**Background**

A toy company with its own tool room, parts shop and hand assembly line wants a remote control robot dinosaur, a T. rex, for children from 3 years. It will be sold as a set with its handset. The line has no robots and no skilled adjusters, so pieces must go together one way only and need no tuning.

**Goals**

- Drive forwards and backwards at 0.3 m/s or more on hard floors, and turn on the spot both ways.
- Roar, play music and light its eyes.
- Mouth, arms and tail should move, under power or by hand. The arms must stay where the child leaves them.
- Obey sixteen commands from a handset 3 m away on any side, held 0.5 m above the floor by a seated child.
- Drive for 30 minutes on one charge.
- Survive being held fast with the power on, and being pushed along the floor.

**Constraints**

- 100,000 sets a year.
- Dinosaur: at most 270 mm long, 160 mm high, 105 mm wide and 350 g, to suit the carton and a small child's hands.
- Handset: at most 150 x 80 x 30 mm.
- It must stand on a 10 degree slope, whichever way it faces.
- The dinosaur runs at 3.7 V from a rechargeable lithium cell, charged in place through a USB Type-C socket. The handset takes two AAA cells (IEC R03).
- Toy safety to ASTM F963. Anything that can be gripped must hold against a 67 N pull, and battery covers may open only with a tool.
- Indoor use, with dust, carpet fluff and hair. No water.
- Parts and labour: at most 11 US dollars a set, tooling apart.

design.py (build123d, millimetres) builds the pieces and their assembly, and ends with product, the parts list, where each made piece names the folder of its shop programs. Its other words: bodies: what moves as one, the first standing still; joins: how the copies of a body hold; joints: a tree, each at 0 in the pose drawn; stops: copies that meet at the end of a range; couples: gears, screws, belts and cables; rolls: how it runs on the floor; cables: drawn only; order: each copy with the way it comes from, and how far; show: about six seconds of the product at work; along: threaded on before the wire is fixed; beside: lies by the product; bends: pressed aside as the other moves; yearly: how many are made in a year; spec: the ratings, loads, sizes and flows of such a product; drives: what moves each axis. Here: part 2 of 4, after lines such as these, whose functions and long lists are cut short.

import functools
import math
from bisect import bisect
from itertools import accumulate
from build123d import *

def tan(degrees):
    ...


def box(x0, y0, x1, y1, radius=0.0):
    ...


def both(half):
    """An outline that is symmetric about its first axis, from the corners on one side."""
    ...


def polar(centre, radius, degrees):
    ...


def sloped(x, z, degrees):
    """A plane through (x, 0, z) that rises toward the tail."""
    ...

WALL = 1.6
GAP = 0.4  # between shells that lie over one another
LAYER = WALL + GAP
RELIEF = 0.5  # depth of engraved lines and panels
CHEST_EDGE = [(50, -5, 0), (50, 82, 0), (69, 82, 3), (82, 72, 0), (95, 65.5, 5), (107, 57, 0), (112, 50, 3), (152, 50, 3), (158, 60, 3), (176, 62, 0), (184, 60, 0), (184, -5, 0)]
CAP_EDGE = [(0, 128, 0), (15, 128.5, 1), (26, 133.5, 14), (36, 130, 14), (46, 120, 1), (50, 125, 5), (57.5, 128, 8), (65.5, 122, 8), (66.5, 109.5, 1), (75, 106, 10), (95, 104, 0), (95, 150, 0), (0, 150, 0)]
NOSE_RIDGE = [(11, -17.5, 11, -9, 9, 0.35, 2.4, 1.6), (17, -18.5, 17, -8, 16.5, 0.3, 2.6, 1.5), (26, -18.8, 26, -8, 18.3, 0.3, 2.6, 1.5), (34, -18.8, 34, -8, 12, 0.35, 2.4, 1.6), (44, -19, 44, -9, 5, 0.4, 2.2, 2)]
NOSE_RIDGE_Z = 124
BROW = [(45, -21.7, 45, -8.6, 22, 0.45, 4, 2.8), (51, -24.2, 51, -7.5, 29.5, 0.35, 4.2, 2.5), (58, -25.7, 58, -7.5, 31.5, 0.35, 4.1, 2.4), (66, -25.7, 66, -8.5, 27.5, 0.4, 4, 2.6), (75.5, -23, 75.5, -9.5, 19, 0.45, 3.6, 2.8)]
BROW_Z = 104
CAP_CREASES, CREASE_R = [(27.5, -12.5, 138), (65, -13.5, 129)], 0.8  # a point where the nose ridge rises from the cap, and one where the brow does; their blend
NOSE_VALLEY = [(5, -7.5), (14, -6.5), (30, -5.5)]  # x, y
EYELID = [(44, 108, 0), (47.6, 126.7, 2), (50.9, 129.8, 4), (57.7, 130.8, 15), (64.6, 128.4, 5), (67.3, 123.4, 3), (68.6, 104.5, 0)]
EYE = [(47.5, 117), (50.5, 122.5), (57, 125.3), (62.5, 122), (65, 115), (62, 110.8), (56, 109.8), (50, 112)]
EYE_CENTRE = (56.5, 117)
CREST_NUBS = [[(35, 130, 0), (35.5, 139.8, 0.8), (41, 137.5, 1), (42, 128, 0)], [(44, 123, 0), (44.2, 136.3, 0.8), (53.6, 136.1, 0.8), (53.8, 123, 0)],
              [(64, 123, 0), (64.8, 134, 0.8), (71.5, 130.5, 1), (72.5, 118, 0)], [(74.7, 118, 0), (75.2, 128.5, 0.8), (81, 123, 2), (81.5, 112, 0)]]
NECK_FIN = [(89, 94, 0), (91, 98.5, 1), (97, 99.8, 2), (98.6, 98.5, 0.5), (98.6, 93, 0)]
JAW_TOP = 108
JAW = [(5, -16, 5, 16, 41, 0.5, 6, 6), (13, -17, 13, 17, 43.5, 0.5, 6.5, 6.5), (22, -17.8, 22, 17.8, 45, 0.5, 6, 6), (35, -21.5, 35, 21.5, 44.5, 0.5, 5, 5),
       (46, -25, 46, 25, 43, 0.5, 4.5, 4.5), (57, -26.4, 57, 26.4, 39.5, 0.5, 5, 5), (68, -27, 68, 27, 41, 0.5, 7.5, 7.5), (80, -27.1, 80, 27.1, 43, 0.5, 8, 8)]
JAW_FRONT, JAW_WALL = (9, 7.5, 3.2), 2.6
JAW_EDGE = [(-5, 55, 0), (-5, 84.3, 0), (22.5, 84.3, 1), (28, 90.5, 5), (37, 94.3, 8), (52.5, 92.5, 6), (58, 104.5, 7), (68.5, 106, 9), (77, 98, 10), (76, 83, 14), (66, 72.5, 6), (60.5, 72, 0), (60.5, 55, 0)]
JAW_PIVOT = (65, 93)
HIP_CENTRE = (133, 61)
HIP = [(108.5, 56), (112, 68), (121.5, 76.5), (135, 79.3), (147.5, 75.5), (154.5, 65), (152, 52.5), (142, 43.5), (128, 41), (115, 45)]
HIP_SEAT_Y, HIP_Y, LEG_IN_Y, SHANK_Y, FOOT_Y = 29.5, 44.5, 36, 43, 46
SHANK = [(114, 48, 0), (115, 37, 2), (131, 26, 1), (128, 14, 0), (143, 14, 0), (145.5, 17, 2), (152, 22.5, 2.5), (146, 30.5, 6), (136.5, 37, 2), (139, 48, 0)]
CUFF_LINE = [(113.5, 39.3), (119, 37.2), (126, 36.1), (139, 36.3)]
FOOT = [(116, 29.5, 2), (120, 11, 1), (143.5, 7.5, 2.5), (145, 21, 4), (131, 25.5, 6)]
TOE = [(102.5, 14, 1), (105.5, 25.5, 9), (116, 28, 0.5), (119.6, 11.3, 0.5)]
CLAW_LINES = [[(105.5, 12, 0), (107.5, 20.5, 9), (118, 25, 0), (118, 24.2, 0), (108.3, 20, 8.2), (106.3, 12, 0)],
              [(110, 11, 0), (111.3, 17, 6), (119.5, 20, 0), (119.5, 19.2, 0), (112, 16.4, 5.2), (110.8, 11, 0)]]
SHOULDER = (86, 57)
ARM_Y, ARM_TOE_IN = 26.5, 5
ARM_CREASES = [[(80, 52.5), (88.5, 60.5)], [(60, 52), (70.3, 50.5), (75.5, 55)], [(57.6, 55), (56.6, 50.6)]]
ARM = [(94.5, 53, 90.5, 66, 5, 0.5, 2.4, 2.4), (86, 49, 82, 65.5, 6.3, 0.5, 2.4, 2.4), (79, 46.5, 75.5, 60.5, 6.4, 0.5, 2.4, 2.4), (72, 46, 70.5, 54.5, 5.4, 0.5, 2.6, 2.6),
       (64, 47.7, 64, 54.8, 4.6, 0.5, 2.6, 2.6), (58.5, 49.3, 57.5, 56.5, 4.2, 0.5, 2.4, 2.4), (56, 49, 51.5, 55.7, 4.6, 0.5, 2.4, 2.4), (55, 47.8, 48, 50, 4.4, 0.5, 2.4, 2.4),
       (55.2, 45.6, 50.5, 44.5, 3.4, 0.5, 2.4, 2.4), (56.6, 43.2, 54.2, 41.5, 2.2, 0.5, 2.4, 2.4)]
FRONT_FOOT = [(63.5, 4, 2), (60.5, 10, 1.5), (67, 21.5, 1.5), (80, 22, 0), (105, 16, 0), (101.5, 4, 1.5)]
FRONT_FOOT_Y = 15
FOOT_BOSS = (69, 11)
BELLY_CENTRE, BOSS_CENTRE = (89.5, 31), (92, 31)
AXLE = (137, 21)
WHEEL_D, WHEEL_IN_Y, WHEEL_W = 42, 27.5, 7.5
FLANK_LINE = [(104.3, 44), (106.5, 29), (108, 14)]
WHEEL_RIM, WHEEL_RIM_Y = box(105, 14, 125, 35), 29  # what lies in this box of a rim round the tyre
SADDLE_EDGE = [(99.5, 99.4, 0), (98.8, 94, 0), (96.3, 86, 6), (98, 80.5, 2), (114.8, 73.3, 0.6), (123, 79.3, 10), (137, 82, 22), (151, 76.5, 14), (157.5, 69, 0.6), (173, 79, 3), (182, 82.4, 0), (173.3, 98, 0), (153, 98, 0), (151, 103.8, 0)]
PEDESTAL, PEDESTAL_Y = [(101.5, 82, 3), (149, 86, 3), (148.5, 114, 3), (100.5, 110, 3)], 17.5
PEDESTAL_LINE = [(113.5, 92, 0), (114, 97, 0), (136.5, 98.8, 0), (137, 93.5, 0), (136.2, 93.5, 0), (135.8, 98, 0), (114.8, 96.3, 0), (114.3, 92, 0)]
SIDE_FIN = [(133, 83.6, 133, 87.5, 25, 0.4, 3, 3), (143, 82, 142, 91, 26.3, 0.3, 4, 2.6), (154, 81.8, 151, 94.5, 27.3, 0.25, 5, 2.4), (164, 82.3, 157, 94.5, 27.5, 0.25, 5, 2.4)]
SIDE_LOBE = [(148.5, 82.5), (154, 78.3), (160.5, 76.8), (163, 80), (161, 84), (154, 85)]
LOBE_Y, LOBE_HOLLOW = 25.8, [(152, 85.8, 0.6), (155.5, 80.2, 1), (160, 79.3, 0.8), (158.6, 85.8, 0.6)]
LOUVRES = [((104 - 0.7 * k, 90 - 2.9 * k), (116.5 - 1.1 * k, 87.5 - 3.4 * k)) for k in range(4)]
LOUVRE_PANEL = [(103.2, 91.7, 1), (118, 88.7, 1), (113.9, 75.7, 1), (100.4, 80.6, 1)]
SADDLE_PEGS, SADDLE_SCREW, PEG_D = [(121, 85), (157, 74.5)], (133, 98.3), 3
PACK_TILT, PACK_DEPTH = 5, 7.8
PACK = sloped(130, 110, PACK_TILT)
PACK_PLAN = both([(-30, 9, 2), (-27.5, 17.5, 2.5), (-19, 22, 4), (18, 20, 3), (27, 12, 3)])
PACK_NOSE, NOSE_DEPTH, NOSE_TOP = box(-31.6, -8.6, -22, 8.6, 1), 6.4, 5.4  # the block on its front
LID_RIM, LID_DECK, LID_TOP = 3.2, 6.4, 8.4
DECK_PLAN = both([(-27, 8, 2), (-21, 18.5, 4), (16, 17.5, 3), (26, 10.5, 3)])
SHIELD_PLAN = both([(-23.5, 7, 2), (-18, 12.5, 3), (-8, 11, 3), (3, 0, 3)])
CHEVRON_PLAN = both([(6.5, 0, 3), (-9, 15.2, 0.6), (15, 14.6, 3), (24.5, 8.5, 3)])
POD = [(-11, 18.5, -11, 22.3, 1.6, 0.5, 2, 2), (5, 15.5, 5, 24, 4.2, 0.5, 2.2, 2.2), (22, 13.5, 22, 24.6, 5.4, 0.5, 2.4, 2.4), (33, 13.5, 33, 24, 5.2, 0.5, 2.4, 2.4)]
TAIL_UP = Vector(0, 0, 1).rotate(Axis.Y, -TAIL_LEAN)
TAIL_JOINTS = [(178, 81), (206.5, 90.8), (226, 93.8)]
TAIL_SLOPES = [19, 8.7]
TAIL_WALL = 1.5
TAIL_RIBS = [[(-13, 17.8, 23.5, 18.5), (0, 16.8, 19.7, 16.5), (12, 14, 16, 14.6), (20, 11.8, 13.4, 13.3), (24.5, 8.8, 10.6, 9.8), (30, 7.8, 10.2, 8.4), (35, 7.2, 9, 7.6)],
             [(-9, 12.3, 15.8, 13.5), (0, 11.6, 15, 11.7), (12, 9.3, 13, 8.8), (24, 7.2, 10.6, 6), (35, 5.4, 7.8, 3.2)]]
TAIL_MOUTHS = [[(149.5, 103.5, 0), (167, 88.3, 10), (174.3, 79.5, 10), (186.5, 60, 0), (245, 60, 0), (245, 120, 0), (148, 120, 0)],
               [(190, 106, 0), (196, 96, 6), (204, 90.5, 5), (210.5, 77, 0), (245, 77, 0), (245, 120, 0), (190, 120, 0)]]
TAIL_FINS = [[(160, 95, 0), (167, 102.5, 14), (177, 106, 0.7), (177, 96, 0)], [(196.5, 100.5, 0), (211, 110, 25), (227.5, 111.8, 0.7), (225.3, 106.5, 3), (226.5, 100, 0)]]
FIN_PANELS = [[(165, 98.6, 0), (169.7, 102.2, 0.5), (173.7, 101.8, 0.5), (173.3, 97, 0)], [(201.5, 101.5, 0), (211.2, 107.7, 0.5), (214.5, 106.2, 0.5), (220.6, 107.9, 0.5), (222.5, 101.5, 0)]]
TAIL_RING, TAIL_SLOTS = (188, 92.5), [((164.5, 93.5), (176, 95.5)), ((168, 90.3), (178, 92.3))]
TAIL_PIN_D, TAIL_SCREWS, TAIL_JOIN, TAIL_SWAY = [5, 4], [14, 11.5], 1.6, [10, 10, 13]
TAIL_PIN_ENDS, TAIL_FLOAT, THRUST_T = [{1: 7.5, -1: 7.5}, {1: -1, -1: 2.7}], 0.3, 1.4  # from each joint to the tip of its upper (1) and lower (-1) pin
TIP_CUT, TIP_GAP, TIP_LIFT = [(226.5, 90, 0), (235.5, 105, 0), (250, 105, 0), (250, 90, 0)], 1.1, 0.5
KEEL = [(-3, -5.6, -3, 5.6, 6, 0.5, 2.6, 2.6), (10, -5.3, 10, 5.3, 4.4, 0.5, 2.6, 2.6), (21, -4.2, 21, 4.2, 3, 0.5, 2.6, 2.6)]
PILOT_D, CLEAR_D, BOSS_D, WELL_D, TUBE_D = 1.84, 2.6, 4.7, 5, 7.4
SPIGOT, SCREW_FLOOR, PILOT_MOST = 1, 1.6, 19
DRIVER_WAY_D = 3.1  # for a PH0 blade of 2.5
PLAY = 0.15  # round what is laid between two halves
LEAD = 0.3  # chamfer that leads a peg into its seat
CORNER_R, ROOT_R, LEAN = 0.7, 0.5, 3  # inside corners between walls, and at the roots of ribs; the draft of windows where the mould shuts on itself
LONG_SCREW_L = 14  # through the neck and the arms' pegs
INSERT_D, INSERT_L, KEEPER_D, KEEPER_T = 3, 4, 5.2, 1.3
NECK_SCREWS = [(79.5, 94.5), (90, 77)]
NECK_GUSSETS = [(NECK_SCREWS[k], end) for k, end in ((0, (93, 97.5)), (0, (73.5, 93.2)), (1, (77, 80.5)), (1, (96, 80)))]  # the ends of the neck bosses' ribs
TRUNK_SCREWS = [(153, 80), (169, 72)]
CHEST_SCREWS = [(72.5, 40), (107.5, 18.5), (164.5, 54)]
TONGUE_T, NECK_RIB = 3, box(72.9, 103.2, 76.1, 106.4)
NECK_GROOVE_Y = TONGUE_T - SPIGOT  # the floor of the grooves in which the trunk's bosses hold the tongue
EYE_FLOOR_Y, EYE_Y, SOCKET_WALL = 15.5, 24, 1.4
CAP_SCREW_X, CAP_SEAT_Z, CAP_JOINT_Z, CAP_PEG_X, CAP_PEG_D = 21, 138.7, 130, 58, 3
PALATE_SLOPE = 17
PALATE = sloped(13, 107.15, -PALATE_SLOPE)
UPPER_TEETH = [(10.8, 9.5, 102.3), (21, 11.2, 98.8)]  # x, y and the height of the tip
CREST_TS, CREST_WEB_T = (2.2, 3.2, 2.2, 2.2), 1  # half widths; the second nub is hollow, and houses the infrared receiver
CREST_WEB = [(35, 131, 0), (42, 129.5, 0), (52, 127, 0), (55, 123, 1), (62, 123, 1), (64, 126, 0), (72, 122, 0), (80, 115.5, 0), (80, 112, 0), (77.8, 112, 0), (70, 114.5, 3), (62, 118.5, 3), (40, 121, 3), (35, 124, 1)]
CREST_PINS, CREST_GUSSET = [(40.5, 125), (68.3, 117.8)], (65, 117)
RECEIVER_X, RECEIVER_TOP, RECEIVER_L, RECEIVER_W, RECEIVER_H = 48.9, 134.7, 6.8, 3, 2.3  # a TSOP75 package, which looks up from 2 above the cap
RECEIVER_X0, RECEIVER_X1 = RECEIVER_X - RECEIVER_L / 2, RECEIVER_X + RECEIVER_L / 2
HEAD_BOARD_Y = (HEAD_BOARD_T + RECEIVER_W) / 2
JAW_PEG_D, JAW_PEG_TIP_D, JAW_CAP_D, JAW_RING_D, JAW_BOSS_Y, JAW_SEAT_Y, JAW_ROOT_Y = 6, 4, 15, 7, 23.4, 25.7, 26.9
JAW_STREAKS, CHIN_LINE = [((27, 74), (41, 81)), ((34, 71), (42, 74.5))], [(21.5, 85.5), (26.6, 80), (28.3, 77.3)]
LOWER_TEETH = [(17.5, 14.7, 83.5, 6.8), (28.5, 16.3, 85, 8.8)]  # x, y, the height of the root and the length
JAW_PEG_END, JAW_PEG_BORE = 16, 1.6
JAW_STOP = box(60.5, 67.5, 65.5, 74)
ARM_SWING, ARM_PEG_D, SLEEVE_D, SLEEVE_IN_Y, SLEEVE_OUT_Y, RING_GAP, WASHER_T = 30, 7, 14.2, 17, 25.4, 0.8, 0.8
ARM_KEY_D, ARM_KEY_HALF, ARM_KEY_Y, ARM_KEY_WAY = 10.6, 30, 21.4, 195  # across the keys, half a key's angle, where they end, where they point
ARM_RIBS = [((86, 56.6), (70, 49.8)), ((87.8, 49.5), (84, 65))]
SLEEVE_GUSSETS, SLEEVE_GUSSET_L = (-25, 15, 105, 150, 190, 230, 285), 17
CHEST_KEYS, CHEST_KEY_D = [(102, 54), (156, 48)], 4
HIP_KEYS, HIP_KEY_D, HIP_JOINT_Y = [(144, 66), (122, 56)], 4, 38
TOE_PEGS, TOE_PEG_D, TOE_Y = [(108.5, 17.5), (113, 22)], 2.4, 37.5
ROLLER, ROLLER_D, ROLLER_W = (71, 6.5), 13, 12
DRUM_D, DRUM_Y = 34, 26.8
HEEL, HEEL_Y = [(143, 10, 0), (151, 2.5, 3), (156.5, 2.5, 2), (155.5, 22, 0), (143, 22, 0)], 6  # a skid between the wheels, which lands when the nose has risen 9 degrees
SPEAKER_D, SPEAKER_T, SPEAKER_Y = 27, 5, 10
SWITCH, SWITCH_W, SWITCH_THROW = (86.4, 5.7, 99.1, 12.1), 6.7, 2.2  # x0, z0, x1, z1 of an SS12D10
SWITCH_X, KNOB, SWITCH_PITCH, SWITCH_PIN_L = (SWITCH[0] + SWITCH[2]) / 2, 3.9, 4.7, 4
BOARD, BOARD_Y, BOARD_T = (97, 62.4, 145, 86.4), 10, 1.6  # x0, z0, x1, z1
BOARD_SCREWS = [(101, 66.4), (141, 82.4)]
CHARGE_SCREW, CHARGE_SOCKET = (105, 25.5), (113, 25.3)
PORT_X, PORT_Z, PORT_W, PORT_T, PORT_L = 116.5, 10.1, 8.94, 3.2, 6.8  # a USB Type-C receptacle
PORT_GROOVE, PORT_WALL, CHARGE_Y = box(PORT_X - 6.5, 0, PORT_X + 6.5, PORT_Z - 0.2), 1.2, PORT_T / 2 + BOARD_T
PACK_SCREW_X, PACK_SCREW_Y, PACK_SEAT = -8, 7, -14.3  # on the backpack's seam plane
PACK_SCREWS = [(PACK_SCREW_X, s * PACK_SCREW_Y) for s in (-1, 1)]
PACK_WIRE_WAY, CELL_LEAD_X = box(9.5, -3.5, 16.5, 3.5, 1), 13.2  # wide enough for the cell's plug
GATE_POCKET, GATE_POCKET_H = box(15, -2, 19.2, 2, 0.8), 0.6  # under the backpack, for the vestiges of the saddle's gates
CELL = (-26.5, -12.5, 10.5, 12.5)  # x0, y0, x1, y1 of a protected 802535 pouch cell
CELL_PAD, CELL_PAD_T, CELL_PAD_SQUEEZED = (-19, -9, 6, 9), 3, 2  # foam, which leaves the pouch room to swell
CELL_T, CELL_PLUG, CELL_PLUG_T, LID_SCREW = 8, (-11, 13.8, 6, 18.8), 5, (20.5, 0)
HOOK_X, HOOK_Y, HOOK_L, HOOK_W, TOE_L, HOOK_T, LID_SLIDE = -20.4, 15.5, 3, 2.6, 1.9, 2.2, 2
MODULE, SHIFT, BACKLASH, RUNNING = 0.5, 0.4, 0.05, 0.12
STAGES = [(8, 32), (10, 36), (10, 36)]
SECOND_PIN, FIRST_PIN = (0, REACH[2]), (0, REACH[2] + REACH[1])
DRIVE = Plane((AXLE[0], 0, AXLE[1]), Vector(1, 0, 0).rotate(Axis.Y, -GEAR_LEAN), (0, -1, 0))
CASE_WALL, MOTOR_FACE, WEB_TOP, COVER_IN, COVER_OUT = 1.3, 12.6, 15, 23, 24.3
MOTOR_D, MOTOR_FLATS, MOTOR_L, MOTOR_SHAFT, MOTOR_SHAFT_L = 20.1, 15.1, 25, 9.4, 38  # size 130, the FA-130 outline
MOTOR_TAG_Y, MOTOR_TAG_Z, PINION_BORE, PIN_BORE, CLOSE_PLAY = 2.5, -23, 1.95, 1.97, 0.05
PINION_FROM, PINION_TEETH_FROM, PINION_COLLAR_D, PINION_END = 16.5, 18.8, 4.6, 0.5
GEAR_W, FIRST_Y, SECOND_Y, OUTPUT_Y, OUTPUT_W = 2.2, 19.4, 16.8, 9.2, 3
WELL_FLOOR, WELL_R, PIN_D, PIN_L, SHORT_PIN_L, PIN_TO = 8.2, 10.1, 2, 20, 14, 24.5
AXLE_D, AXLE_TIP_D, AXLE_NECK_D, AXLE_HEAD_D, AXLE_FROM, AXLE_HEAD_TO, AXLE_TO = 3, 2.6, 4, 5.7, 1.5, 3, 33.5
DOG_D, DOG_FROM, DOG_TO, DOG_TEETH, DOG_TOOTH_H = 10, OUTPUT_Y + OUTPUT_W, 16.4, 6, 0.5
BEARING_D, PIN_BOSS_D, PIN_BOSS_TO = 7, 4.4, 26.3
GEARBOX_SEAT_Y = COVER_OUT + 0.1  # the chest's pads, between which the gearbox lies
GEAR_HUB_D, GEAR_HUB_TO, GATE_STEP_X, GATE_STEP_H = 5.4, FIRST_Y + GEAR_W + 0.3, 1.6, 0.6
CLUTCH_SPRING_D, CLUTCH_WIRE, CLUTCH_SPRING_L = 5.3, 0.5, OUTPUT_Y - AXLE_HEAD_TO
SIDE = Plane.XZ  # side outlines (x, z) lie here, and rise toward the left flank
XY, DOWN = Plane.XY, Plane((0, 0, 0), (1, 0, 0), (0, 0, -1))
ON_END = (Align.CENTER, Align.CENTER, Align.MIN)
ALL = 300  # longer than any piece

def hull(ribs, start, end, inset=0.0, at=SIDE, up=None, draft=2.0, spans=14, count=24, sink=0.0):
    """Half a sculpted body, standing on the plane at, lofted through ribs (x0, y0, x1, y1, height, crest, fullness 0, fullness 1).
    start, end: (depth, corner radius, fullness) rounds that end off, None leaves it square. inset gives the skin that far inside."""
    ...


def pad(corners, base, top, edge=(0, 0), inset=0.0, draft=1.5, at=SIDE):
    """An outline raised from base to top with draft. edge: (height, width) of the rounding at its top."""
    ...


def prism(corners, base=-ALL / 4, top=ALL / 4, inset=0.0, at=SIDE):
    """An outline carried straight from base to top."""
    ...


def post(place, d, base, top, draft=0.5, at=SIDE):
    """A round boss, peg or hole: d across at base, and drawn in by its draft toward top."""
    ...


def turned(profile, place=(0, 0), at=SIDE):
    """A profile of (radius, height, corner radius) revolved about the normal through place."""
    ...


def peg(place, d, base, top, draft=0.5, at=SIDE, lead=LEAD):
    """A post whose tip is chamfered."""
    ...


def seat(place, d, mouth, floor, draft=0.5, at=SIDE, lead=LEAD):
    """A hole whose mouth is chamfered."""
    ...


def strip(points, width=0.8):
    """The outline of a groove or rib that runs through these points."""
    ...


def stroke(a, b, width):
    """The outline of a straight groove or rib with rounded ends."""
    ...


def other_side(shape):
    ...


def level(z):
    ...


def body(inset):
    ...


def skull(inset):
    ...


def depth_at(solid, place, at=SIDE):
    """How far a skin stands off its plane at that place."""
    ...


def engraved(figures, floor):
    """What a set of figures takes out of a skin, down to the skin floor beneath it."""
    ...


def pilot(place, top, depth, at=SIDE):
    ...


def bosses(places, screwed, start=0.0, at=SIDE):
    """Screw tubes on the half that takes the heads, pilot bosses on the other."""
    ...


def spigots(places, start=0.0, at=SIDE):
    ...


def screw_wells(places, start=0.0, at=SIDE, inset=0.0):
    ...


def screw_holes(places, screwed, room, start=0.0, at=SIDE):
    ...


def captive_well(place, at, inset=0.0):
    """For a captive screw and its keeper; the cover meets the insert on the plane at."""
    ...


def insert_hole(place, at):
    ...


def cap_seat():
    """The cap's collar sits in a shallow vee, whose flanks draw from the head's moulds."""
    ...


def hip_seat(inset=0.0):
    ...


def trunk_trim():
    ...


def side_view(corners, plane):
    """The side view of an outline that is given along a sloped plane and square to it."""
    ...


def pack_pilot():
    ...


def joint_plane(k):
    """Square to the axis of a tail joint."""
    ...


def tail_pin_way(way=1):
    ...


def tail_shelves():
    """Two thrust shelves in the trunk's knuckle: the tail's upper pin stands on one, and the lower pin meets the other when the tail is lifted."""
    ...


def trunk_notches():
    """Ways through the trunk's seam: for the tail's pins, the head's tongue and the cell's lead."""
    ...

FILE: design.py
def trunk_half(screwed):
    lug = lambda low, high: side_view(box(PACK_SCREW_X - BOSS_D / 2, low, PACK_SCREW_X + BOSS_D / 2, high), PACK)
    with BuildPart() as room:
        add([body(-GAP), hip_seat(WALL)])
        add([*bosses(NECK_SCREWS, screwed, TONGUE_T), *bosses(TRUNK_SCREWS, screwed), *tail_shelves()], mode=Mode.SUBTRACT)
        add([pad(stroke(*ends, 1.1), TONGUE_T + 0.4, 30, draft=-0.5) for ends in NECK_GUSSETS], mode=Mode.SUBTRACT)
        add([peg(p, CHEST_KEY_D - 0.12, 30, depth_at(body(WALL), p) - 2, lead=0.5) for p in CHEST_KEYS], mode=Mode.SUBTRACT)
        add(pad(lug(PACK_SEAT - 8, PACK_SEAT), 3.5, 25, draft=-0.5), mode=Mode.SUBTRACT)
        if not screwed:
            add([post(p, BOSS_D, BOARD_Y, 30, -0.5) for p in BOARD_SCREWS], mode=Mode.SUBTRACT)
    with BuildPart() as half:
        add([body(-LAYER), hip_seat()])
        add([pad(NECK_FIN, 0, 3.4, (1.5, 1.2), draft=3), pad(lug(PACK_SEAT - 3, PACK_SEAT + 0.06), 0, 10, draft=0.5),
             peg(HIP_CENTRE, BOSS_D + 0.15, HIP_SEAT_Y - 0.5, HIP_JOINT_Y), *(peg(p, HIP_KEY_D, HIP_SEAT_Y - 0.5, HIP_SEAT_Y + 4, lead=0.5) for p in HIP_KEYS)])
        add(room.part, mode=Mode.SUBTRACT)
        add(trunk_trim(), mode=Mode.INTERSECT)
        add([peg(p, BOSS_D, TONGUE_T, NECK_GROOVE_Y) for p in NECK_SCREWS])
        if screwed:
            add([well + post(p, CLEAR_D, 0, 6, 0) for p, well in zip(NECK_SCREWS, screw_wells(NECK_SCREWS, NECK_GROOVE_Y))], mode=Mode.SUBTRACT)
        else:
            add(spigots(TRUNK_SCREWS))
            add([*(pilot(p, BOARD_Y, 8.5) for p in BOARD_SCREWS), *(pilot(p, NECK_GROOVE_Y, 14) for p in NECK_SCREWS)], mode=Mode.SUBTRACT)
        add([*screw_holes(TRUNK_SCREWS, screwed, body(-GAP)), *(post(p, PEG_D + 0.06, 12, 30, 0) for p in SADDLE_PEGS),
             pilot(HIP_CENTRE, HIP_JOINT_Y, -8.5), pack_pilot(), *trunk_notches()], mode=Mode.SUBTRACT)
    return half.part


def make_trunk_left():
    return trunk_half(False)


def make_trunk_right():
    return other_side(trunk_half(True))


# ---------------------------------------------------------------- cap, crest, eyes, teeth and jaw


def cap_bumps(inset=0.0):
    return [hull(NOSE_RIDGE, (4, 1, 2), (4, 1, 2), inset, level(NOSE_RIDGE_Z - inset / 100), count=16, spans=10),
            hull(BROW, (4, 2, 2.6), (5, 2, 2.6), inset, level(BROW_Z - inset / 100), count=16, spans=10)]


def crest_windows():
    return [pad(box(nub[0][0] - 0.3, -half - 0.25, nub[3][0] + 0.3, half + 0.25, 0.3), nub[3][1], 143, draft=-0.7, at=XY) for nub, half in zip(CREST_NUBS, CREST_TS)]


def make_head_cap():
    with BuildPart() as room:
        add([skull(-GAP), *cap_bumps(WALL)])
    with BuildPart() as cap:
        add(skull(-LAYER))
        add(engraved([prism(strip(NOSE_VALLEY, 1.4), 120, 145, at=XY)], skull(RELIEF - LAYER)), mode=Mode.SUBTRACT)
        add(cap_bumps())
        add(cap_bumps(-RELIEF)[1] & prism(EYELID, 19, 30))
        add(room.part, mode=Mode.SUBTRACT)
        add(prism(CAP_EDGE), mode=Mode.INTERSECT)
        fillet([cap.edges().sort_by_distance(point)[0] for point in CAP_CREASES], CREASE_R)
        add(post((CAP_SCREW_X, 0), TUBE_D, CAP_JOINT_Z, CAP_SEAT_Z + 1.6, 0, XY) & cap_seat())
        mirror(about=Plane.XZ)
        add([post((CAP_SCREW_X, 0), BOSS_D, CAP_JOINT_Z, CAP_SEAT_Z + 0.5, -0.5, XY), peg((CAP_PEG_X, 0), CAP_PEG_D, 131, 126.5, at=XY)])
        add([pilot((CAP_SCREW_X, 0), CAP_JOINT_Z, 9.3, XY), *crest_windows()], mode=Mode.SUBTRACT)
    return cap.part


def receiver_pocket():
    half = HEAD_BOARD_Y + 0.1
    return pad(box(RECEIVER_X0 - 0.1, -half, RECEIVER_X1 + 0.1, half), RECEIVER_TOP + 0.2, 95, draft=-0.55, at=XY)


def make_crest():
    """Black, but clear to infrared. The receiver stands inside its second nub, above the cap, and so sees all round."""
    with BuildPart() as crest:
        add([pad(CREST_WEB, 0, CREST_WEB_T), *(pad(nub, 0, half, (0.8, 0.7), draft=2) for nub, half in zip(CREST_NUBS, CREST_TS))])
        add([post(p, 2.3, 0, 3, 0) for p in CREST_PINS], mode=Mode.SUBTRACT)
        mirror(about=Plane.XZ)
        add(receiver_pocket(), mode=Mode.SUBTRACT)
    return crest.part


def eye(right):
    with BuildPart() as lens:
        add([pad(EYE, EYE_FLOOR_Y, EYE_Y - 0.4, (2.8, 2.6), draft=0.7), turned([(0, EYE_Y - 1), (4.4, EYE_Y - 1), (3.6, EYE_Y + 0.3, 1.2), (0, EYE_Y + 0.3)], (EYE_CENTRE[0] + 0.6, EYE_CENTRE[1] + 0.3))])
        add(pad(EYE, EYE_FLOOR_Y, EYE_Y - 1.8, (2.8, 2.6), inset=1.4, draft=1), mode=Mode.SUBTRACT)
    return other_side(lens.part) if right else lens.part


def make_eye_left():
    return eye(False)


def make_eye_right():
    return eye(True)


def teeth_well(inset=0.0):
    return post((CAP_SCREW_X, 0), WELL_D - 2 * inset, CAP_JOINT_Z - SCREW_FLOOR - inset, 95, -0.5, XY)


def make_upper_teeth():
    under = PALATE.offset(-1.3)
    with BuildPart() as teeth:
        add(pad(both([(4.3, 12, 3), (14, 13.2, 12), (27.5, 14.2, 2)]), 95, 115, draft=-1, inset=0.2, at=XY))
        split(bisect_by=under, keep=Keep.TOP)
        split(bisect_by=PALATE, keep=Keep.BOTTOM)
        add(post((CAP_SCREW_X, 0), TUBE_D + 0.4, 100, CAP_JOINT_Z, at=XY).split(PALATE.offset(-0.6)))
        for x, y, tip in UPPER_TEETH:
            root = Plane((x, 0, PALATE.origin.Z - (x - PALATE.origin.X) * tan(PALATE_SLOPE) - 1), PALATE.x_dir, -PALATE.z_dir)
            tall = root.origin.Z - tip
            for side in (-1, 1):
                ribs = [(u, side * y - 2.1, u, side * y + 2.1, tall, 0.5, 2.6, 2.6) for u in (-5.1, 0, 5.1)]
                add(hull(ribs, (5, 1.2, 2.2), (5, 1.2, 2.2), at=root, up=(0, 0, -1), count=13, spans=8))
        add(teeth_well() + post((CAP_SCREW_X, 0), CLEAR_D, 125, 131, 0, XY), mode=Mode.SUBTRACT)
    return teeth.part


@functools.cache
def boat(inset):
    return hull(JAW, JAW_FRONT, None, inset, Plane((0, 0, JAW_TOP), (1, 0, 0), (0, 0, -1)), draft=1, spans=22, count=22, sink=inset / 2)


def jaw_trim():
    """The side outline, with an edge that rounds the roots off."""
    half = pad(JAW_EDGE, 0, JAW_ROOT_Y + 0.8, (3.2, 3), draft=0)
    return half + other_side(half)


def make_jaw():
    sides = (lambda shape: shape, other_side)
    with BuildPart() as room:
        add(boat(JAW_WALL))
        for x, y, _, _ in LOWER_TEETH:
            add([pad(box(x - 4.9, s * y - 2, x + 4.9, s * y + 2, 1.6), 95, 62, draft=-0.6, at=XY) for s in (-1, 1)], mode=Mode.SUBTRACT)
    with BuildPart() as jaw:
        add(boat(0))
        add(room.part, mode=Mode.SUBTRACT)
        add(engraved([side(prism(line, 15, 28)) for line in (strip(CHIN_LINE), *(stroke(a, b, 1) for a, b in JAW_STREAKS)) for side in sides], boat(RELIEF)), mode=Mode.SUBTRACT)
        add(jaw_trim(), mode=Mode.INTERSECT)
        for x, y, z, length in LOWER_TEETH:
            for s in (-1, 1):
                add(hull([(x + u, s * y - 1.8, x + u, s * y + 1.8, tall, 0.5, 2.2, 2.2) for u, tall in ((-4.6, 2), (0, length), (4.6, 2))], (1.5, 0.8, 2), (1.5, 0.8, 2), at=level(z), count=15, spans=8))
        add([side(post(JAW_PIVOT, JAW_CAP_D + 0.6, JAW_SEAT_Y, 28, -1) + post(JAW_PIVOT, JAW_PEG_D + 0.25, 21, 26, 0)) for side in sides], mode=Mode.SUBTRACT)
    return jaw.part


def make_jaw_peg():
    """Its cap is the round boss on the jaw's root; z is the distance from the head's seam."""
    r, tip = JAW_PEG_D / 2, JAW_PEG_TIP_D / 2 - 0.02
    with BuildPart() as stud:
        add(turned([(0, JAW_PEG_END), (tip - 0.07 - LEAD, JAW_PEG_END), (tip - 0.07, JAW_PEG_END + 0.5), (tip, JAW_BOSS_Y), (r - 0.03, JAW_BOSS_Y), (r, JAW_SEAT_Y + 0.2), (JAW_CAP_D / 2, JAW_SEAT_Y + 0.2), (JAW_CAP_D / 2 - 0.1, JAW_ROOT_Y + 0.4, 0.8), (0, JAW_ROOT_Y + 0.4)], at=XY))
        add([post((0, 0), JAW_PEG_BORE, JAW_PEG_END, JAW_SEAT_Y, at=XY), turned(box(JAW_RING_D / 2 - 0.8, JAW_ROOT_Y + 0.1, JAW_RING_D / 2, JAW_ROOT_Y + 1), at=XY)], mode=Mode.SUBTRACT)
    return stud.part


# ---------------------------------------------------------------- chest


def chest_bulges(inset=0.0):
    """Front foot, heel, round belly and the drum behind the wheel."""
    return [pad(FRONT_FOOT, 0, FRONT_FOOT_Y - inset, (1.2, 1.2), inset), pad(HEEL, 0, HEEL_Y - inset, (1.2, 1.2), inset),
            turned([(0, 11), (17.8 - inset, 11), (16.6 - inset, 26.9 - inset, 11 - inset), (0, 26.9 - inset)], BELLY_CENTRE),
            turned([(0, 0), (DRUM_D / 2 - inset, 0), (DRUM_D / 2 - 0.4 - inset, DRUM_Y - inset, 2.2 - inset), (0, DRUM_Y - inset)], AXLE)]


def chest_pockets(inset):
    """The backs of the round bosses on belly and foot."""
    return [post(BOSS_CENTRE, 12.2 - 2 * inset, 20, 29 - inset, 3), post(FOOT_BOSS, 12.6 - 2 * inset, 7, 16.4 - inset, 1)]


def keyed(d, half, base):
    """Two opposite sectors about the shoulder, from base in to the end of the arm's keys."""
    wedges = [[(*SHOULDER, 0), *((*polar(SHOULDER, 2 * d, way + s * half), 0) for s in (-1, 1))] for way in (ARM_KEY_WAY, ARM_KEY_WAY + 180)]
    return [pad(wedge, base, ARM_KEY_Y, draft=0.6) & post(SHOULDER, d, base, ARM_KEY_Y, 0.6) for wedge in wedges]


def port_groove(inset=0.0):
    return pad(PORT_GROOVE, -1, 30, inset=inset, draft=-1.5)


def chest_trim():
    return pad(CHEST_EDGE, -8, 45, draft=1)


def on_drive(place):
    """The side view of a point of the gear train."""
    point = DRIVE.from_local_coords(place)
    return point.X, point.Z


def chest_notches():
    """Ways through the chest's seam: for the roller, the switch's knob and the charging socket."""
    reach, port = (KNOB + SWITCH_THROW) / 2 + 0.45, PORT_W / 2 + 0.3
    return [post(ROLLER, ROLLER_D + 1.4, 0, ROLLER_W / 2 + 0.3, LEAN), pad(box(SWITCH_X - reach, 2, SWITCH_X + reach, SWITCH[1] + 0.5), 0, KNOB / 2 + 0.35),
            pad(box(PORT_X - port, PORT_Z - 1, PORT_X + port, PORT_Z + 2), 0, PORT_T / 2 + 0.2, draft=3)]


def switch_hood():
    """The switch's seat, with a lead-in. Behind it two rounded cells core the block out, and leave a rib for the switch to stop on."""
    x0, z0, x1, z1 = SWITCH
    mouth, stop, wall = 1.2, SWITCH_W / 2 + 0.1, 1.4
    plan = [(x0 - 5, 4.8, 0), (x0 - wall, z0 + 0.3, 1), (x0 - wall, z1 + wall, 2), (x1 + wall, z1 + wall, 1.4), (x1 + wall, 11, 1), (x1 + 6, 10.2, 0), (x1 + wall, 4.8, 0)]
    cells = [box(a, z0 + 0.2, b, z1 + PLAY, 1) for a, b in ((x0 - PLAY, SWITCH_X - 0.6), (SWITCH_X + 0.6, x1 + PLAY))]
    with BuildPart() as hood:
        add(pad(plan, mouth, 20, draft=-0.5))
        add([pad(box(x0 - PLAY, 3, x1 + PLAY, z1 + PLAY), mouth, stop, inset=-0.04, draft=0.5), pad(box(x0 - 0.75, 1, x1 + 0.75, z1 + 0.75), mouth, mouth + 1, draft=40)], mode=Mode.SUBTRACT)
        add([pad(cell, stop, FRONT_FOOT_Y - WALL, (CORNER_R, CORNER_R), draft=0.5) for cell in cells], mode=Mode.SUBTRACT)
    return hood.part


def speaker_ring():
    r = SPEAKER_D / 2
    return turned([(r + 0.15, SPEAKER_Y - 1.6), (r + 0.45, SPEAKER_Y - 2), (r + 1.2, SPEAKER_Y - 2), (r + 1.45, 28), (r - 0.85, 28), (r - 0.6, SPEAKER_Y), (r + 0.08, SPEAKER_Y)], BOSS_CENTRE)


def chest_half(screwed):
    carried = [(AXLE, BEARING_D), *((on_drive(p), PIN_BOSS_D) for p in (FIRST_PIN, SECOND_PIN))]
    with BuildPart() as room:
        add([body(WALL), *chest_bulges(WALL), *chest_pockets(WALL)])
        if screwed:
            add(speaker_ring(), mode=Mode.SUBTRACT)
            fillet(room.edges(Select.NEW), ROOT_R)
        add([port_groove(-PORT_WALL), *(post(p, d + 3.6, GEARBOX_SEAT_Y, 30, -0.5) for p, d in carried)], mode=Mode.SUBTRACT)
        add([*bosses(CHEST_SCREWS, screwed), post(SHOULDER, SLEEVE_D, SLEEVE_IN_Y, 30, -0.5), post(ROLLER, 5, ROLLER_W / 2 + 0.3, 20, -0.5)], mode=Mode.SUBTRACT)
        add([pad(stroke(polar(SHOULDER, 6, way), polar(SHOULDER, SLEEVE_GUSSET_L, way), 1.1), SLEEVE_IN_Y + 0.5, 30, draft=-0.5) for way in SLEEVE_GUSSETS], mode=Mode.SUBTRACT)
        add(switch_hood(), mode=Mode.SUBTRACT)
        if not screwed:
            add([post(BOSS_CENTRE, 3.4, 0, 30, -0.5), post(CHARGE_SCREW, BOSS_D, CHARGE_Y, 30, -0.5), pad(stroke(CHEST_SCREWS[1], CHARGE_SCREW, 1), CHARGE_Y, 30, draft=-0.5)], mode=Mode.SUBTRACT)
    with BuildPart() as half:
        add(body(0))
        add(engraved([prism(strip(FLANK_LINE), 15, 28)], body(RELIEF)), mode=Mode.SUBTRACT)
        add(chest_bulges())
        tyre = WHEEL_D / 2
        add([turned([(0, 10), (6.5, 10), (6.4, 16.4, 0.8), (3.9, 16.4), (3.7, 17.1), (0, 17.1)], FOOT_BOSS), post(SHOULDER, SLEEVE_D + 0.3, 18, SLEEVE_OUT_Y, 1), pad(JAW_STOP, 0, 2, draft=0.5),
             turned([(0, 21), (10.8, 21), (10.5, 28.2, 1), (6.2, 28.2), (6, 29.5, 0.6), (3.4, 29.5), (3.1, 29), (0, 29)], BOSS_CENTRE),
             turned([(tyre + 0.8, 20), (tyre + 2.3, 20), (tyre + 2.1, WHEEL_RIM_Y, 0.4), (tyre + 1, WHEEL_RIM_Y, 0.4)], AXLE) & pad(WHEEL_RIM, 19, 30)])
        add([room.part, port_groove()], mode=Mode.SUBTRACT)
        add(chest_trim(), mode=Mode.INTERSECT)
        # The roller's pin is pressed into the left half, and finds a funnel in the right.
        if screwed:
            add([post(polar(BOSS_CENTRE, 8.2, 45 * k), 1.8, 20, 30, 0) for k in range(8)], mode=Mode.SUBTRACT)  # sound holes
            add(seat(ROLLER, PIN_D + 0.14, ROLLER_W / 2 + 0.3, PIN_L / 2 + 0.4, 0.6, lead=0.6), mode=Mode.SUBTRACT)
        else:
            add([*spigots(CHEST_SCREWS), post(BOSS_CENTRE, 3.4, 0, SPEAKER_T - SPEAKER_Y + 0.3)])
            add([seat(ROLLER, PIN_BORE, ROLLER_W / 2 + 0.3, PIN_L / 2, 0), pilot(CHARGE_SCREW, CHARGE_Y, 8.5)], mode=Mode.SUBTRACT)
        add([*(seat(p, d + 0.2, GEARBOX_SEAT_Y, 28, 0, lead=0.5) for p, d in carried), *(post(p, CHEST_KEY_D, 8, 30, 0) for p in CHEST_KEYS),
             seat(SHOULDER, ARM_PEG_D + 0.3, SLEEVE_OUT_Y, SLEEVE_IN_Y, 0.6), *screw_holes(CHEST_SCREWS, screwed, body(WALL))], mode=Mode.SUBTRACT)
        add([*keyed(ARM_KEY_D + 0.2, ARM_KEY_HALF + ARM_SWING, ARM_Y + 1), *chest_notches()], mode=Mode.SUBTRACT)
    return half.part


def make_chest_left():
    return chest_half(False)


def make_chest_right():
    return other_side(chest_half(True))


def make_roller():
    r, w, bore = ROLLER_D / 2, ROLLER_W / 2, PIN_D / 2 + 0.08
    with BuildPart() as roller:
        add(turned([(bore, 0), (r, 0), (r - 0.3, w - 0.6, 1), (r - 1.7, w - 0.6), (r - 1.9, 0.9), (bore + 1.5, 0.9), (bore + 1.3, w), (bore + 0.3, w), (bore + 0.05, w - LEAD)], at=XY))
        mirror(about=XY)
    return roller.part


# ---------------------------------------------------------------- arms and legs

ARM_PLANE = Plane(Pos(SHOULDER[0], -ARM_Y) * Rot(0, 0, -ARM_TOE_IN) * Pos(-SHOULDER[0], 0) * SIDE.location)


def arm_skin():
    return hull(ARM, (6, 5, 2), (2, 1, 2), 0, ARM_PLANE, (0, -1, 0), count=28, spans=8)


def arm_hollow(inset):
    return hull(ARM[:4], (6, 5, 2), (3, 1, 2), inset, ARM_PLANE, (0, -1, 0), count=14, spans=8)

def arm(right):
    with BuildPart() as room:
        add(arm_hollow(WALL))
        add([post(SHOULDER, ARM_PEG_D + 0.2, 22, 35, -0.5), *keyed(ARM_KEY_D + 0.4, ARM_KEY_HALF + 2, 35)], mode=Mode.SUBTRACT)
        add([pad(stroke(*ends, 1.6), 22, 35, draft=-0.5) for ends in ARM_RIBS], mode=Mode.SUBTRACT)
    with BuildPart() as limb:
        add(arm_skin())
        add(engraved([prism(strip(line, 0.9), ARM_Y - 1.5, 40) for line in ARM_CREASES], arm_skin().moved(Pos(0, RELIEF - 0.2, 0))), mode=Mode.SUBTRACT)
        add(room.part, mode=Mode.SUBTRACT)
        add([peg(SHOULDER, ARM_PEG_D + 0.1, ARM_Y + 1, SLEEVE_IN_Y - RING_GAP, 0.6), *keyed(ARM_KEY_D, ARM_KEY_HALF, ARM_Y + 1)])
        add(pilot(SHOULDER, SLEEVE_IN_Y - RING_GAP, LONG_SCREW_L), mode=Mode.SUBTRACT)
    return other_side(limb.part) if right else limb.part


def make_arm_left():
    return arm(False)


def make_arm_right():
    return arm(True)


def thigh(inset=0.0):
    return pad(HIP, HIP_SEAT_Y, HIP_Y - inset, (10, 10), inset, draft=3)


def shin(inset=0.0):
    base = LEG_IN_Y - inset
    return [pad(SHANK, base, SHANK_Y - inset, (3, 1.8), inset), pad(FOOT, base, FOOT_Y - inset, (5, 2.8), inset + 0.01, draft=2)]


def wheel_arch():
    return [post(AXLE, WHEEL_D + 3.2, 25, LEG_IN_Y, LEAN), pad(box(112.2, 30, 141.3, 49.8), 25, LEG_IN_Y, draft=LEAN)]


def hip_well(inset=0.0):
    return post(HIP_CENTRE, WELL_D + 0.4 - 2 * inset, HIP_JOINT_Y + SCREW_FLOOR + inset, 46, -2)


def leg(right):
    with BuildPart() as room:
        add([thigh(WALL), *shin(WALL)])
        add([post(HIP_CENTRE, TUBE_D + 0.4, HIP_JOINT_Y - SPIGOT, 46, -2), *(post(p, HIP_KEY_D + 2.6, HIP_SEAT_Y, 46, -0.5) for p in HIP_KEYS)], mode=Mode.SUBTRACT)
    with BuildPart() as limb:
        add([thigh(), *shin()])
        add(pad([(x + 3 * (x > 115), z, r) for x, z, r in TOE], LEG_IN_Y, TOE_Y, inset=0.7))
        add([room.part, *wheel_arch(), prism(strip(CUFF_LINE), SHANK_Y - 0.4, SHANK_Y + 1)], mode=Mode.SUBTRACT)
        add([seat(HIP_CENTRE, BOSS_D + PLAY, HIP_JOINT_Y - SPIGOT, HIP_JOINT_Y) + post(HIP_CENTRE, CLEAR_D, HIP_JOINT_Y, 41, 0) + hip_well(),
             *(seat(p, HIP_KEY_D + PLAY, HIP_SEAT_Y, 41.5) for p in HIP_KEYS), *(post(p, TOE_PEG_D + 0.06, 35, 38, 0) for p in TOE_PEGS)], mode=Mode.SUBTRACT)
    return other_side(limb.part) if right else limb.part


def make_leg_left():
    return leg(False)


def make_leg_right():
    return leg(True)


def toe_dome(inset):
    return pad(TOE, TOE_Y, FOOT_Y - inset, (6, 3), inset)


def toe_cap(right):
    with BuildPart() as room:
        add(toe_dome(WALL))
        add([post(p, TOE_PEG_D, TOE_Y, 47, -0.5) for p in TOE_PEGS], mode=Mode.SUBTRACT)
    with BuildPart() as cap:
        add(toe_dome(0))
        add(room.part, mode=Mode.SUBTRACT)
        add([peg(p, TOE_PEG_D, TOE_Y, LEG_IN_Y, 0) for p in TOE_PEGS])
        add(engraved([prism(claw, 41, 48) for claw in CLAW_LINES], toe_dome(RELIEF)), mode=Mode.SUBTRACT)
    return other_side(cap.part) if right else cap.part


def make_toe_cap_left():
    return toe_cap(False)


def make_toe_cap_right():
    return toe_cap(True)


# ---------------------------------------------------------------- saddle and backpack


def saddle_bulges(inset=0.0):
    return [pad(PEDESTAL, 0, PEDESTAL_Y - inset, (7, 4), inset, LEAN if inset else 1.5), hull(SIDE_FIN, (3, 1.4, 2), (4, 3, 2.5), inset, draft=1, count=22, spans=14),
            pad(LOBE_HOLLOW, 8, LOBE_Y - 0.4 - inset, inset=inset - WALL) if inset else pad(SIDE_LOBE, 16, LOBE_Y, (3, 2.5))]


def saddle_trim():
    return pad(SADDLE_EDGE, -3, 40, draft=0.6)


def saddle_half(screwed):
    inner = body(-LAYER - GAP)
    with BuildPart() as room:
        add([inner, *saddle_bulges(WALL)])
        add([*bosses([SADDLE_SCREW], screwed), *(peg(p, PEG_D + 0.1, 32, depth_at(inner, p) - 4, lead=0.5) for p in SADDLE_PEGS)], mode=Mode.SUBTRACT)
    with BuildPart() as half:
        add(body(-2 * LAYER))
        add(engraved([prism(LOUVRE_PANEL, 12, 32)], body(RELIEF / 2 - 2 * LAYER)), mode=Mode.SUBTRACT)
        add(engraved([prism(stroke(a, b, 1.2), 15, 32) for a, b in LOUVRES], body(RELIEF - 2 * LAYER)), mode=Mode.SUBTRACT)
        add(saddle_bulges())
        add(room.part, mode=Mode.SUBTRACT)
        add(saddle_trim(), mode=Mode.INTERSECT)
        if not screwed:
            add(spigots([SADDLE_SCREW]))
        add([*screw_holes([SADDLE_SCREW], screwed, saddle_bulges(WALL)[0]), tail_pin_way(), prism(PEDESTAL_LINE, PEDESTAL_Y - 0.4, PEDESTAL_Y + 0.1) - body(-2 * LAYER - 0.1)], mode=Mode.SUBTRACT)
    return half.part


def make_saddle_left():
    return saddle_half(False)


def make_saddle_right():
    return other_side(saddle_half(True))


def pods(at, inset=0.0):
    pod = hull(POD[bool(inset):], (3, 1, 2), (3, 2, 2.5), inset, at, draft=4, count=16, spans=8)
    return [pod, other_side(pod)]


def pack_wells(inset=0.0):
    return [post(p, WELL_D - 2 * inset, PACK_SEAT + SCREW_FLOOR + inset, -5, -0.5, XY) for p in PACK_SCREWS]


def pack_nose(at, height, inset=0.0):
    return pad(PACK_NOSE, 0, height - inset, (0.8, 0.8), inset, at=at)


def hook_pockets():
    """Under the lips; the mould reaches them through the floor."""
    half = HOOK_W / 2 + PLAY
    return [pad(box(HOOK_X - 0.6, y - half, HOOK_X + TOE_L + 0.3, y + half), -WALL, -PACK_DEPTH - 1, draft=-LEAN, at=XY) for y in (-HOOK_Y, HOOK_Y)]


def make_backpack_base():
    floor = WALL - PACK_DEPTH
    x0, y0, x1, y1 = CELL
    front, _, back, _ = CELL_PLUG
    with BuildPart() as room:
        add([pad(PACK_PLAN, 0, PACK_DEPTH - WALL, (1.5, 1.5), WALL, at=DOWN), *pods(DOWN, WALL), pack_nose(DOWN, NOSE_DEPTH, WALL)])
        add(post(LID_SCREW, 2 * INSERT_D, 0, PACK_DEPTH, -0.5, DOWN), mode=Mode.SUBTRACT)
        add([pad(box(HOOK_X + 0.1, s * (y1 + 0.3), HOOK_X + TOE_L + 1.8, s * 23), 0, PACK_DEPTH, draft=-0.6, at=DOWN) for s in (-1, 1)], mode=Mode.SUBTRACT)
    with BuildPart() as base:
        add([pad(PACK_PLAN, 0, PACK_DEPTH, (1.5, 1.5), at=DOWN), *pods(DOWN), pack_nose(DOWN, NOSE_DEPTH)])
        add(room.part, mode=Mode.SUBTRACT)
        add([post(p, TUBE_D, PACK_SEAT, floor - 0.5, -0.5, XY) for p in PACK_SCREWS])
        # Ribs fence the cell and its plug in.
        fences = [box(-12, y0 - 1.3, 5, y0 - 0.2), box(-12, y1 + 0.2, back + 1.2, y1 + 1.25), box(x1 + 0.3, 6, x1 + 1.5, 12), box(x1 + 0.3, -12, x1 + 1.5, -6), box(back + 0.3, 12.8, back + 1.5, 15), box(x0 - 1.9, -5, x0 - 0.2, 5)]
        add([*(pad(fence, floor - 0.5, -1, draft=0.5, at=XY) for fence in fences), pad(box(front - 1.5, 13, front - 0.3, 20.5), floor - 0.5, floor + 1.7, draft=0.5, at=XY)])
        add([*(well + post(p, CLEAR_D, PACK_SEAT, PACK_SEAT + 3, 0, XY) for p, well in zip(PACK_SCREWS, pack_wells())),
             prism(PACK_WIRE_WAY, -9, -5, at=XY), pad(GATE_POCKET, -PACK_DEPTH, GATE_POCKET_H - PACK_DEPTH, draft=LEAN, at=XY), insert_hole(LID_SCREW, XY), *hook_pockets()], mode=Mode.SUBTRACT)
    return base.part


def lid_tiers(inset=0.0):
    return [pad(PACK_PLAN, 0, LID_RIM - inset, (1.5, 1.5), inset, at=XY), pad(DECK_PLAN, 0, LID_DECK - inset, (3.5, 2.5), inset, at=XY),
            pad(SHIELD_PLAN, LID_DECK - 1 - inset, LID_TOP - 0.5 - inset, (1.2, 1.2), inset, 10, XY), pad(CHEVRON_PLAN, LID_DECK - 1.2 - inset, LID_TOP - inset, (1.5, 1), inset, 10, XY)]


def hook_gaps():
    """What a slide on each flank of the mould keeps free over a hook's toe."""
    gap = prism([(HOOK_X, 0, 0), (HOOK_X, -WALL - 0.05, 0), (HOOK_X + TOE_L - 0.5, -WALL - 0.05, 0), (HOOK_X + TOE_L + 0.5, -WALL - 0.8, 0), (HOOK_X + TOE_L + 0.5, 0, 0)], HOOK_Y - HOOK_W, ALL / 4)
    return [gap, other_side(gap)]


def make_backpack_lid():
    floor = WALL - PACK_DEPTH
    hooks = [box(HOOK_X - HOOK_L, y - HOOK_W / 2, HOOK_X + TOE_L, y + HOOK_W / 2) for y in (-HOOK_Y, HOOK_Y)]
    with BuildPart() as room:
        add([pad(PACK_PLAN, 0, LID_RIM - 1.2, inset=WALL, at=XY), *lid_tiers(WALL)[1:], *pods(XY, WALL), pack_nose(XY, NOSE_TOP, WALL)])
        add([*bosses([LID_SCREW], True, at=XY), *(pad(box(-20, y - 0.6, 7, y + 0.6), floor + CELL_T + CELL_PAD_SQUEEZED, 8, draft=-0.5, at=XY) for y in (-7, 7)),
             pad(box(-4, 13.5, -2.8, 21), floor + CELL_PLUG_T + 1.2, 8, draft=-0.5, at=XY), *(pad(hook, 0, 8, draft=-0.6, at=XY) for hook in hooks)], mode=Mode.SUBTRACT)
    with BuildPart() as lid:
        add([*lid_tiers(), *pods(XY), pack_nose(XY, NOSE_TOP)])
        add(room.part, mode=Mode.SUBTRACT)
        add([pad(hook, 0, -WALL - HOOK_T, draft=0.6, at=XY) for hook in hooks])
        add([captive_well(LID_SCREW, XY), *hook_gaps()], mode=Mode.SUBTRACT)
    return lid.part


# ---------------------------------------------------------------- tail


def seam(k, way=1):
    """The seam plane of a tail link, facing its upper (1) or lower (-1) shell."""
    plane = sloped(*TAIL_JOINTS[k], TAIL_SLOPES[k])
    return Plane(plane.origin, plane.x_dir, plane.z_dir * way)


@functools.cache
def tail_skin(k, way, inset):
    ribs = [(u, -w, u, w, above if way > 0 else below, 0.5, 2.4, 2.4) for u, w, above, below in TAIL_RIBS[k]]
    return hull(ribs, None, (5, 4, 2), inset, seam(k, way), TAIL_UP * way, spans=14, count=24, sink=inset / 2)


def tail_screw_plane(k, way):
    return Plane(seam(k).from_local_coords((TAIL_SCREWS[k], 0, 0)), joint_plane(k).x_dir, TAIL_UP * way)


def tail_cup(inset=0.0):
    """The blind socket of the second joint's lower pin. The upper pin stands on its roof, which so takes the thrust both ways."""
    return post((0, 0), TAIL_PIN_D[1] + 0.2 - 2 * inset, TAIL_FLOAT - TAIL_PIN_ENDS[1][-1] - inset, -15, -0.5, joint_plane(1))


def tail_shell(k, way):
    """One shell of a link: its pin enters the knuckle ahead, and the lower shell takes the screw."""
    axis = Plane(joint_plane(k).origin, joint_plane(k).x_dir, TAIL_UP * way)
    screw, inner = tail_screw_plane(k, way), tail_skin(k, way, TAIL_WALL)
    root, tip = depth_at(inner, (0, 0.01 * -way), axis), TAIL_PIN_ENDS[k][way]
    pin = peg((0, 0), TAIL_PIN_D[k] + 0.25, 25, tip, at=axis)
    with BuildPart() as room:
        add(inner)
        add([pin, *bosses([(0, 0)], way < 0, TAIL_JOIN, screw)], mode=Mode.SUBTRACT)
        if way > 0:
            add(pad(box(-0.5, -20, 0.5, 20), TAIL_JOIN + 0.4, 25, draft=-0.5, at=screw), mode=Mode.SUBTRACT)  # a rib ties the boss to both flanks
        if k:
            eye = Plane(joint_plane(2).origin, axis.x_dir, axis.z_dir)
            add(post((0, 0), 4.4, 3.3 if way > 0 else 0.9, 15, -0.5, eye), mode=Mode.SUBTRACT)
        elif way < 0:
            add(tail_cup(-THRUST_T), mode=Mode.SUBTRACT)
    with BuildPart() as shell:
        add(tail_skin(k, way, 0))
        if way > 0:
            figures = [prism(stroke(a, b, 1.3), 2, 20) for a, b in TAIL_SLOTS] + [post(TAIL_RING, 10.6, 2, 20, 0) - post(TAIL_RING, 9, 2, 20, 0) + prism(stroke((185.6, 88.6), (182.6, 82), 0.8), 2, 20)]
            if k:
                figures = [prism(stroke((204, 95.5), (226, 95.8), 0.8), 2, 20)]
            add(engraved([*figures, *map(other_side, figures)], tail_skin(k, way, RELIEF)), mode=Mode.SUBTRACT)
            fin = pad(TAIL_FINS[k], 0, 1.8, (1, 0.6), draft=4) - prism(FIN_PANELS[k], 1.4, 3)
            add([fin, other_side(fin)])
        elif k:
            add(engraved([prism(box(u, -15, u + 0.9, 15), -15, 15, at=axis) for u in (9.5, 21.5)], tail_skin(k, way, RELIEF)), mode=Mode.SUBTRACT)
        add(room.part, mode=Mode.SUBTRACT)
        add(prism(TAIL_MOUTHS[k]), mode=Mode.INTERSECT)
        if tip < 0:
            add(pin.split(seam(k), Keep.BOTTOM))
        if way > 0:
            add(spigots([(0, 0)], TAIL_JOIN, screw))
        add(screw_holes([(0, 0)], way < 0, inner, TAIL_JOIN, screw), mode=Mode.SUBTRACT)
        if not k:
            add([post((0, 0), TAIL_PIN_D[0] - 3, tip, root - 0.8, at=axis), post((0, 0), TAIL_PIN_D[1] + 0.25, 4, 15, 0, joint_plane(1)) if way > 0 else tail_cup()], mode=Mode.SUBTRACT)
        elif way > 0:
            add(prism(TIP_CUT), mode=Mode.SUBTRACT)
            add(peg((0, 0), 2.2, 3.4, -2.4, 0.5, joint_plane(2)))
        else:
            add(post((0, 0), 2.3, 0, -3, 0, joint_plane(2)), mode=Mode.SUBTRACT)
    return shell.part


def make_tail_root_armour():
    return tail_shell(0, 1)


def make_tail_root_shell():
    return tail_shell(0, -1)


def make_tail_end_armour():
    return tail_shell(1, 1)


def make_tail_end_shell():
    return tail_shell(1, -1)


def make_tail_tip():
    with BuildPart() as tip:
        add(tail_skin(1, 1, 0))
        add(prism(TIP_CUT, inset=TIP_GAP), mode=Mode.INTERSECT)
        add(pad(both([(-2.7, 2.3, 2.2), (8, 2.4, 0.5)]), -3, 3, draft=1, at=joint_plane(2)))
        split(bisect_by=seam(1).offset(TIP_LIFT), keep=Keep.TOP)
        add(post((0, 0), 2.5, -3, 5, 0, joint_plane(2)), mode=Mode.SUBTRACT)
    return tip.part


def keel_plane():
    """It lies along the underside of the first tail link."""
    a, b = (seam(0).from_local_coords((rib[0], 0, 0)) - TAIL_UP * (rib[3] + 0.08) for rib in (TAIL_RIBS[0][1], TAIL_RIBS[0][3]))
    return Plane(a, b - a, (b - a).rotate(Axis.Y, 90))


def keel_bore():
    return post((0, 0), DRIVER_WAY_D, 9.5, 22, 0.3, tail_screw_plane(0, -1))


def make_tail_keel():
    """The white belly plate. Its plug is cemented into the well of the link's screw, which stays captive and is turned through it."""
    screw = tail_screw_plane(0, -1)
    with BuildPart() as keel:
        add(hull(KEEL, (2.5, 1.5, 2.5), (3, 1.5, 2.2), at=keel_plane(), up=-TAIL_UP, count=14, spans=8))
        add(post((0, 0), WELL_D + 0.05, 15, 9.5, at=screw))
        add(keel_bore(), mode=Mode.SUBTRACT)
    return keel.part


# ---------------------------------------------------------------- wheel drives
# Both drives are made of the same pieces; z is the distance from the animal's middle.


def tooth_outline(teeth, shift):
    """Involute teeth of 20 degrees; the first points along x. The tips are long enough to keep one pair in mesh at the bores' full play."""
    pitch = MODULE * teeth / 2
    base, tip, root = pitch * math.cos(math.radians(20)), pitch + MODULE * (shift + (0.9 if shift > 0 else 1.1)), pitch - MODULE * (1.25 - shift)
    involute = lambda radius: (lambda a: math.tan(a) - a)(math.acos(min(base / radius, 1)))
    half = lambda radius: math.degrees((math.pi / 2 + 2 * shift * tan(20) - 0.06) / teeth + involute(pitch) - involute(radius))
    start = max(base, root)
    radii = [start + (tip - start) * share for share in (0, 0.15, 0.4, 0.7, 1)]
    edges = []
    for k in range(teeth):
        at = lambda radius, side, n=k: polar((0, 0), radius, 360 * n / teeth + side * half(radius))
        rising, falling = [at(r, -1) for r in radii], [at(r, 1) for r in reversed(radii)]
        edges += [Edge.make_spline(rising), Edge.make_line(rising[-1], falling[0]), Edge.make_spline(falling)]
        gap = [falling[-1], *([at(root, 1), at(root, -1, k + 1)] if root < base else []), at(start, -1, k + 1)]
        edges += [Edge.make_line(a, b) for a, b in zip(gap, gap[1:])]
    return Face(Wire(edges))


def make_motor_pinion():
    """Pressed on until the shaft's end meets the floor of its bore. The collar takes the stretch of the press."""
    floor = MOTOR_FACE + MOTOR_SHAFT
    with BuildPart() as pinion:
        with BuildSketch(XY.offset(PINION_TEETH_FROM)):
            add(tooth_outline(STAGES[0][0], SHIFT))
        extrude(amount=floor + PINION_END - PINION_TEETH_FROM)
        add(peg((0, 0), PINION_COLLAR_D, PINION_TEETH_FROM, PINION_FROM, at=XY))
        add(seat((0, 0), PINION_BORE, PINION_FROM, floor, 0, XY) + post((0, 0), 1, floor, COVER_IN, 0, XY), mode=Mode.SUBTRACT)
    return pinion.part


def compound_gear(stage, pinion_from, wheel_from):
    with BuildPart() as gear:
        with BuildSketch(XY.offset(wheel_from)):
            add(tooth_outline(STAGES[stage][1], -SHIFT))
        extrude(amount=GEAR_W)
        with BuildSketch(XY.offset(pinion_from)):
            add(tooth_outline(STAGES[stage + 1][0], SHIFT))
        extrude(amount=wheel_from - pinion_from)
        add(post((0, 0), GEAR_HUB_D, wheel_from + GEAR_W, GEAR_HUB_TO, at=XY))
        if stage:  # a step in the hub's end sinks the gate's vestige under the thrust face
            add(pad(box(GATE_STEP_X, -GEAR_HUB_D, GEAR_HUB_D, GEAR_HUB_D), GEAR_HUB_TO, GEAR_HUB_TO - GATE_STEP_H, at=XY), mode=Mode.SUBTRACT)
        add(seat((0, 0), PIN_D + RUNNING, pinion_from, COVER_IN, 0, XY, 0.2), mode=Mode.SUBTRACT)
    return gear.part


def make_first_gear():
    return compound_gear(0, WEB_TOP + 0.6, FIRST_Y)


def make_second_gear():
    return compound_gear(1, OUTPUT_Y - 0.2, SECOND_Y)


def dog_teeth(play=0.0):
    """Ridges with flanks of 45 degrees, which ride over each other when the wheel is forced."""
    top, root = 0.35 + play, 0.35 + DOG_TOOTH_H + play
    section = [(-root, DOG_FROM, 0), (root, DOG_FROM, 0), (top, DOG_FROM + DOG_TOOTH_H + play, 0), (-top, DOG_FROM + DOG_TOOTH_H + play, 0)]
    ridge = prism(section, 2.8 - play, DOG_D / 2 - 0.5 + 30 * play)
    return [ridge.rotate(Axis.Z, 360 * k / DOG_TEETH) for k in range(DOG_TEETH)]


def make_output_gear():
    with BuildPart() as gear:
        with BuildSketch(XY.offset(OUTPUT_Y)):
            add(tooth_outline(STAGES[2][1], -SHIFT))
            Circle((AXLE_NECK_D + RUNNING) / 2, mode=Mode.SUBTRACT)
        extrude(amount=OUTPUT_W)
        add(dog_teeth())
    return gear.part


def make_clutch_dog():
    """Pressed down to the axle's shoulder, which so sets the spring's preload and the axle's end float."""
    bore = AXLE_D / 2 - 0.04
    with BuildPart() as dog:
        add(turned([(bore + 0.2, DOG_FROM), (DOG_D / 2, DOG_FROM), (DOG_D / 2, DOG_FROM + 2.2), (3.3, DOG_FROM + 2.2), (3.25, DOG_TO), (bore, DOG_TO), (bore, DOG_FROM + 0.4)], at=XY))
        add(dog_teeth(0.03), mode=Mode.SUBTRACT)
    return dog.part


def make_clutch_spring():
    with BuildPart() as spring:
        Cylinder(CLUTCH_SPRING_D / 2, CLUTCH_SPRING_L, align=ON_END)
        Cylinder(CLUTCH_SPRING_D / 2 - CLUTCH_WIRE, CLUTCH_SPRING_L, align=ON_END, mode=Mode.SUBTRACT)
    return spring.part
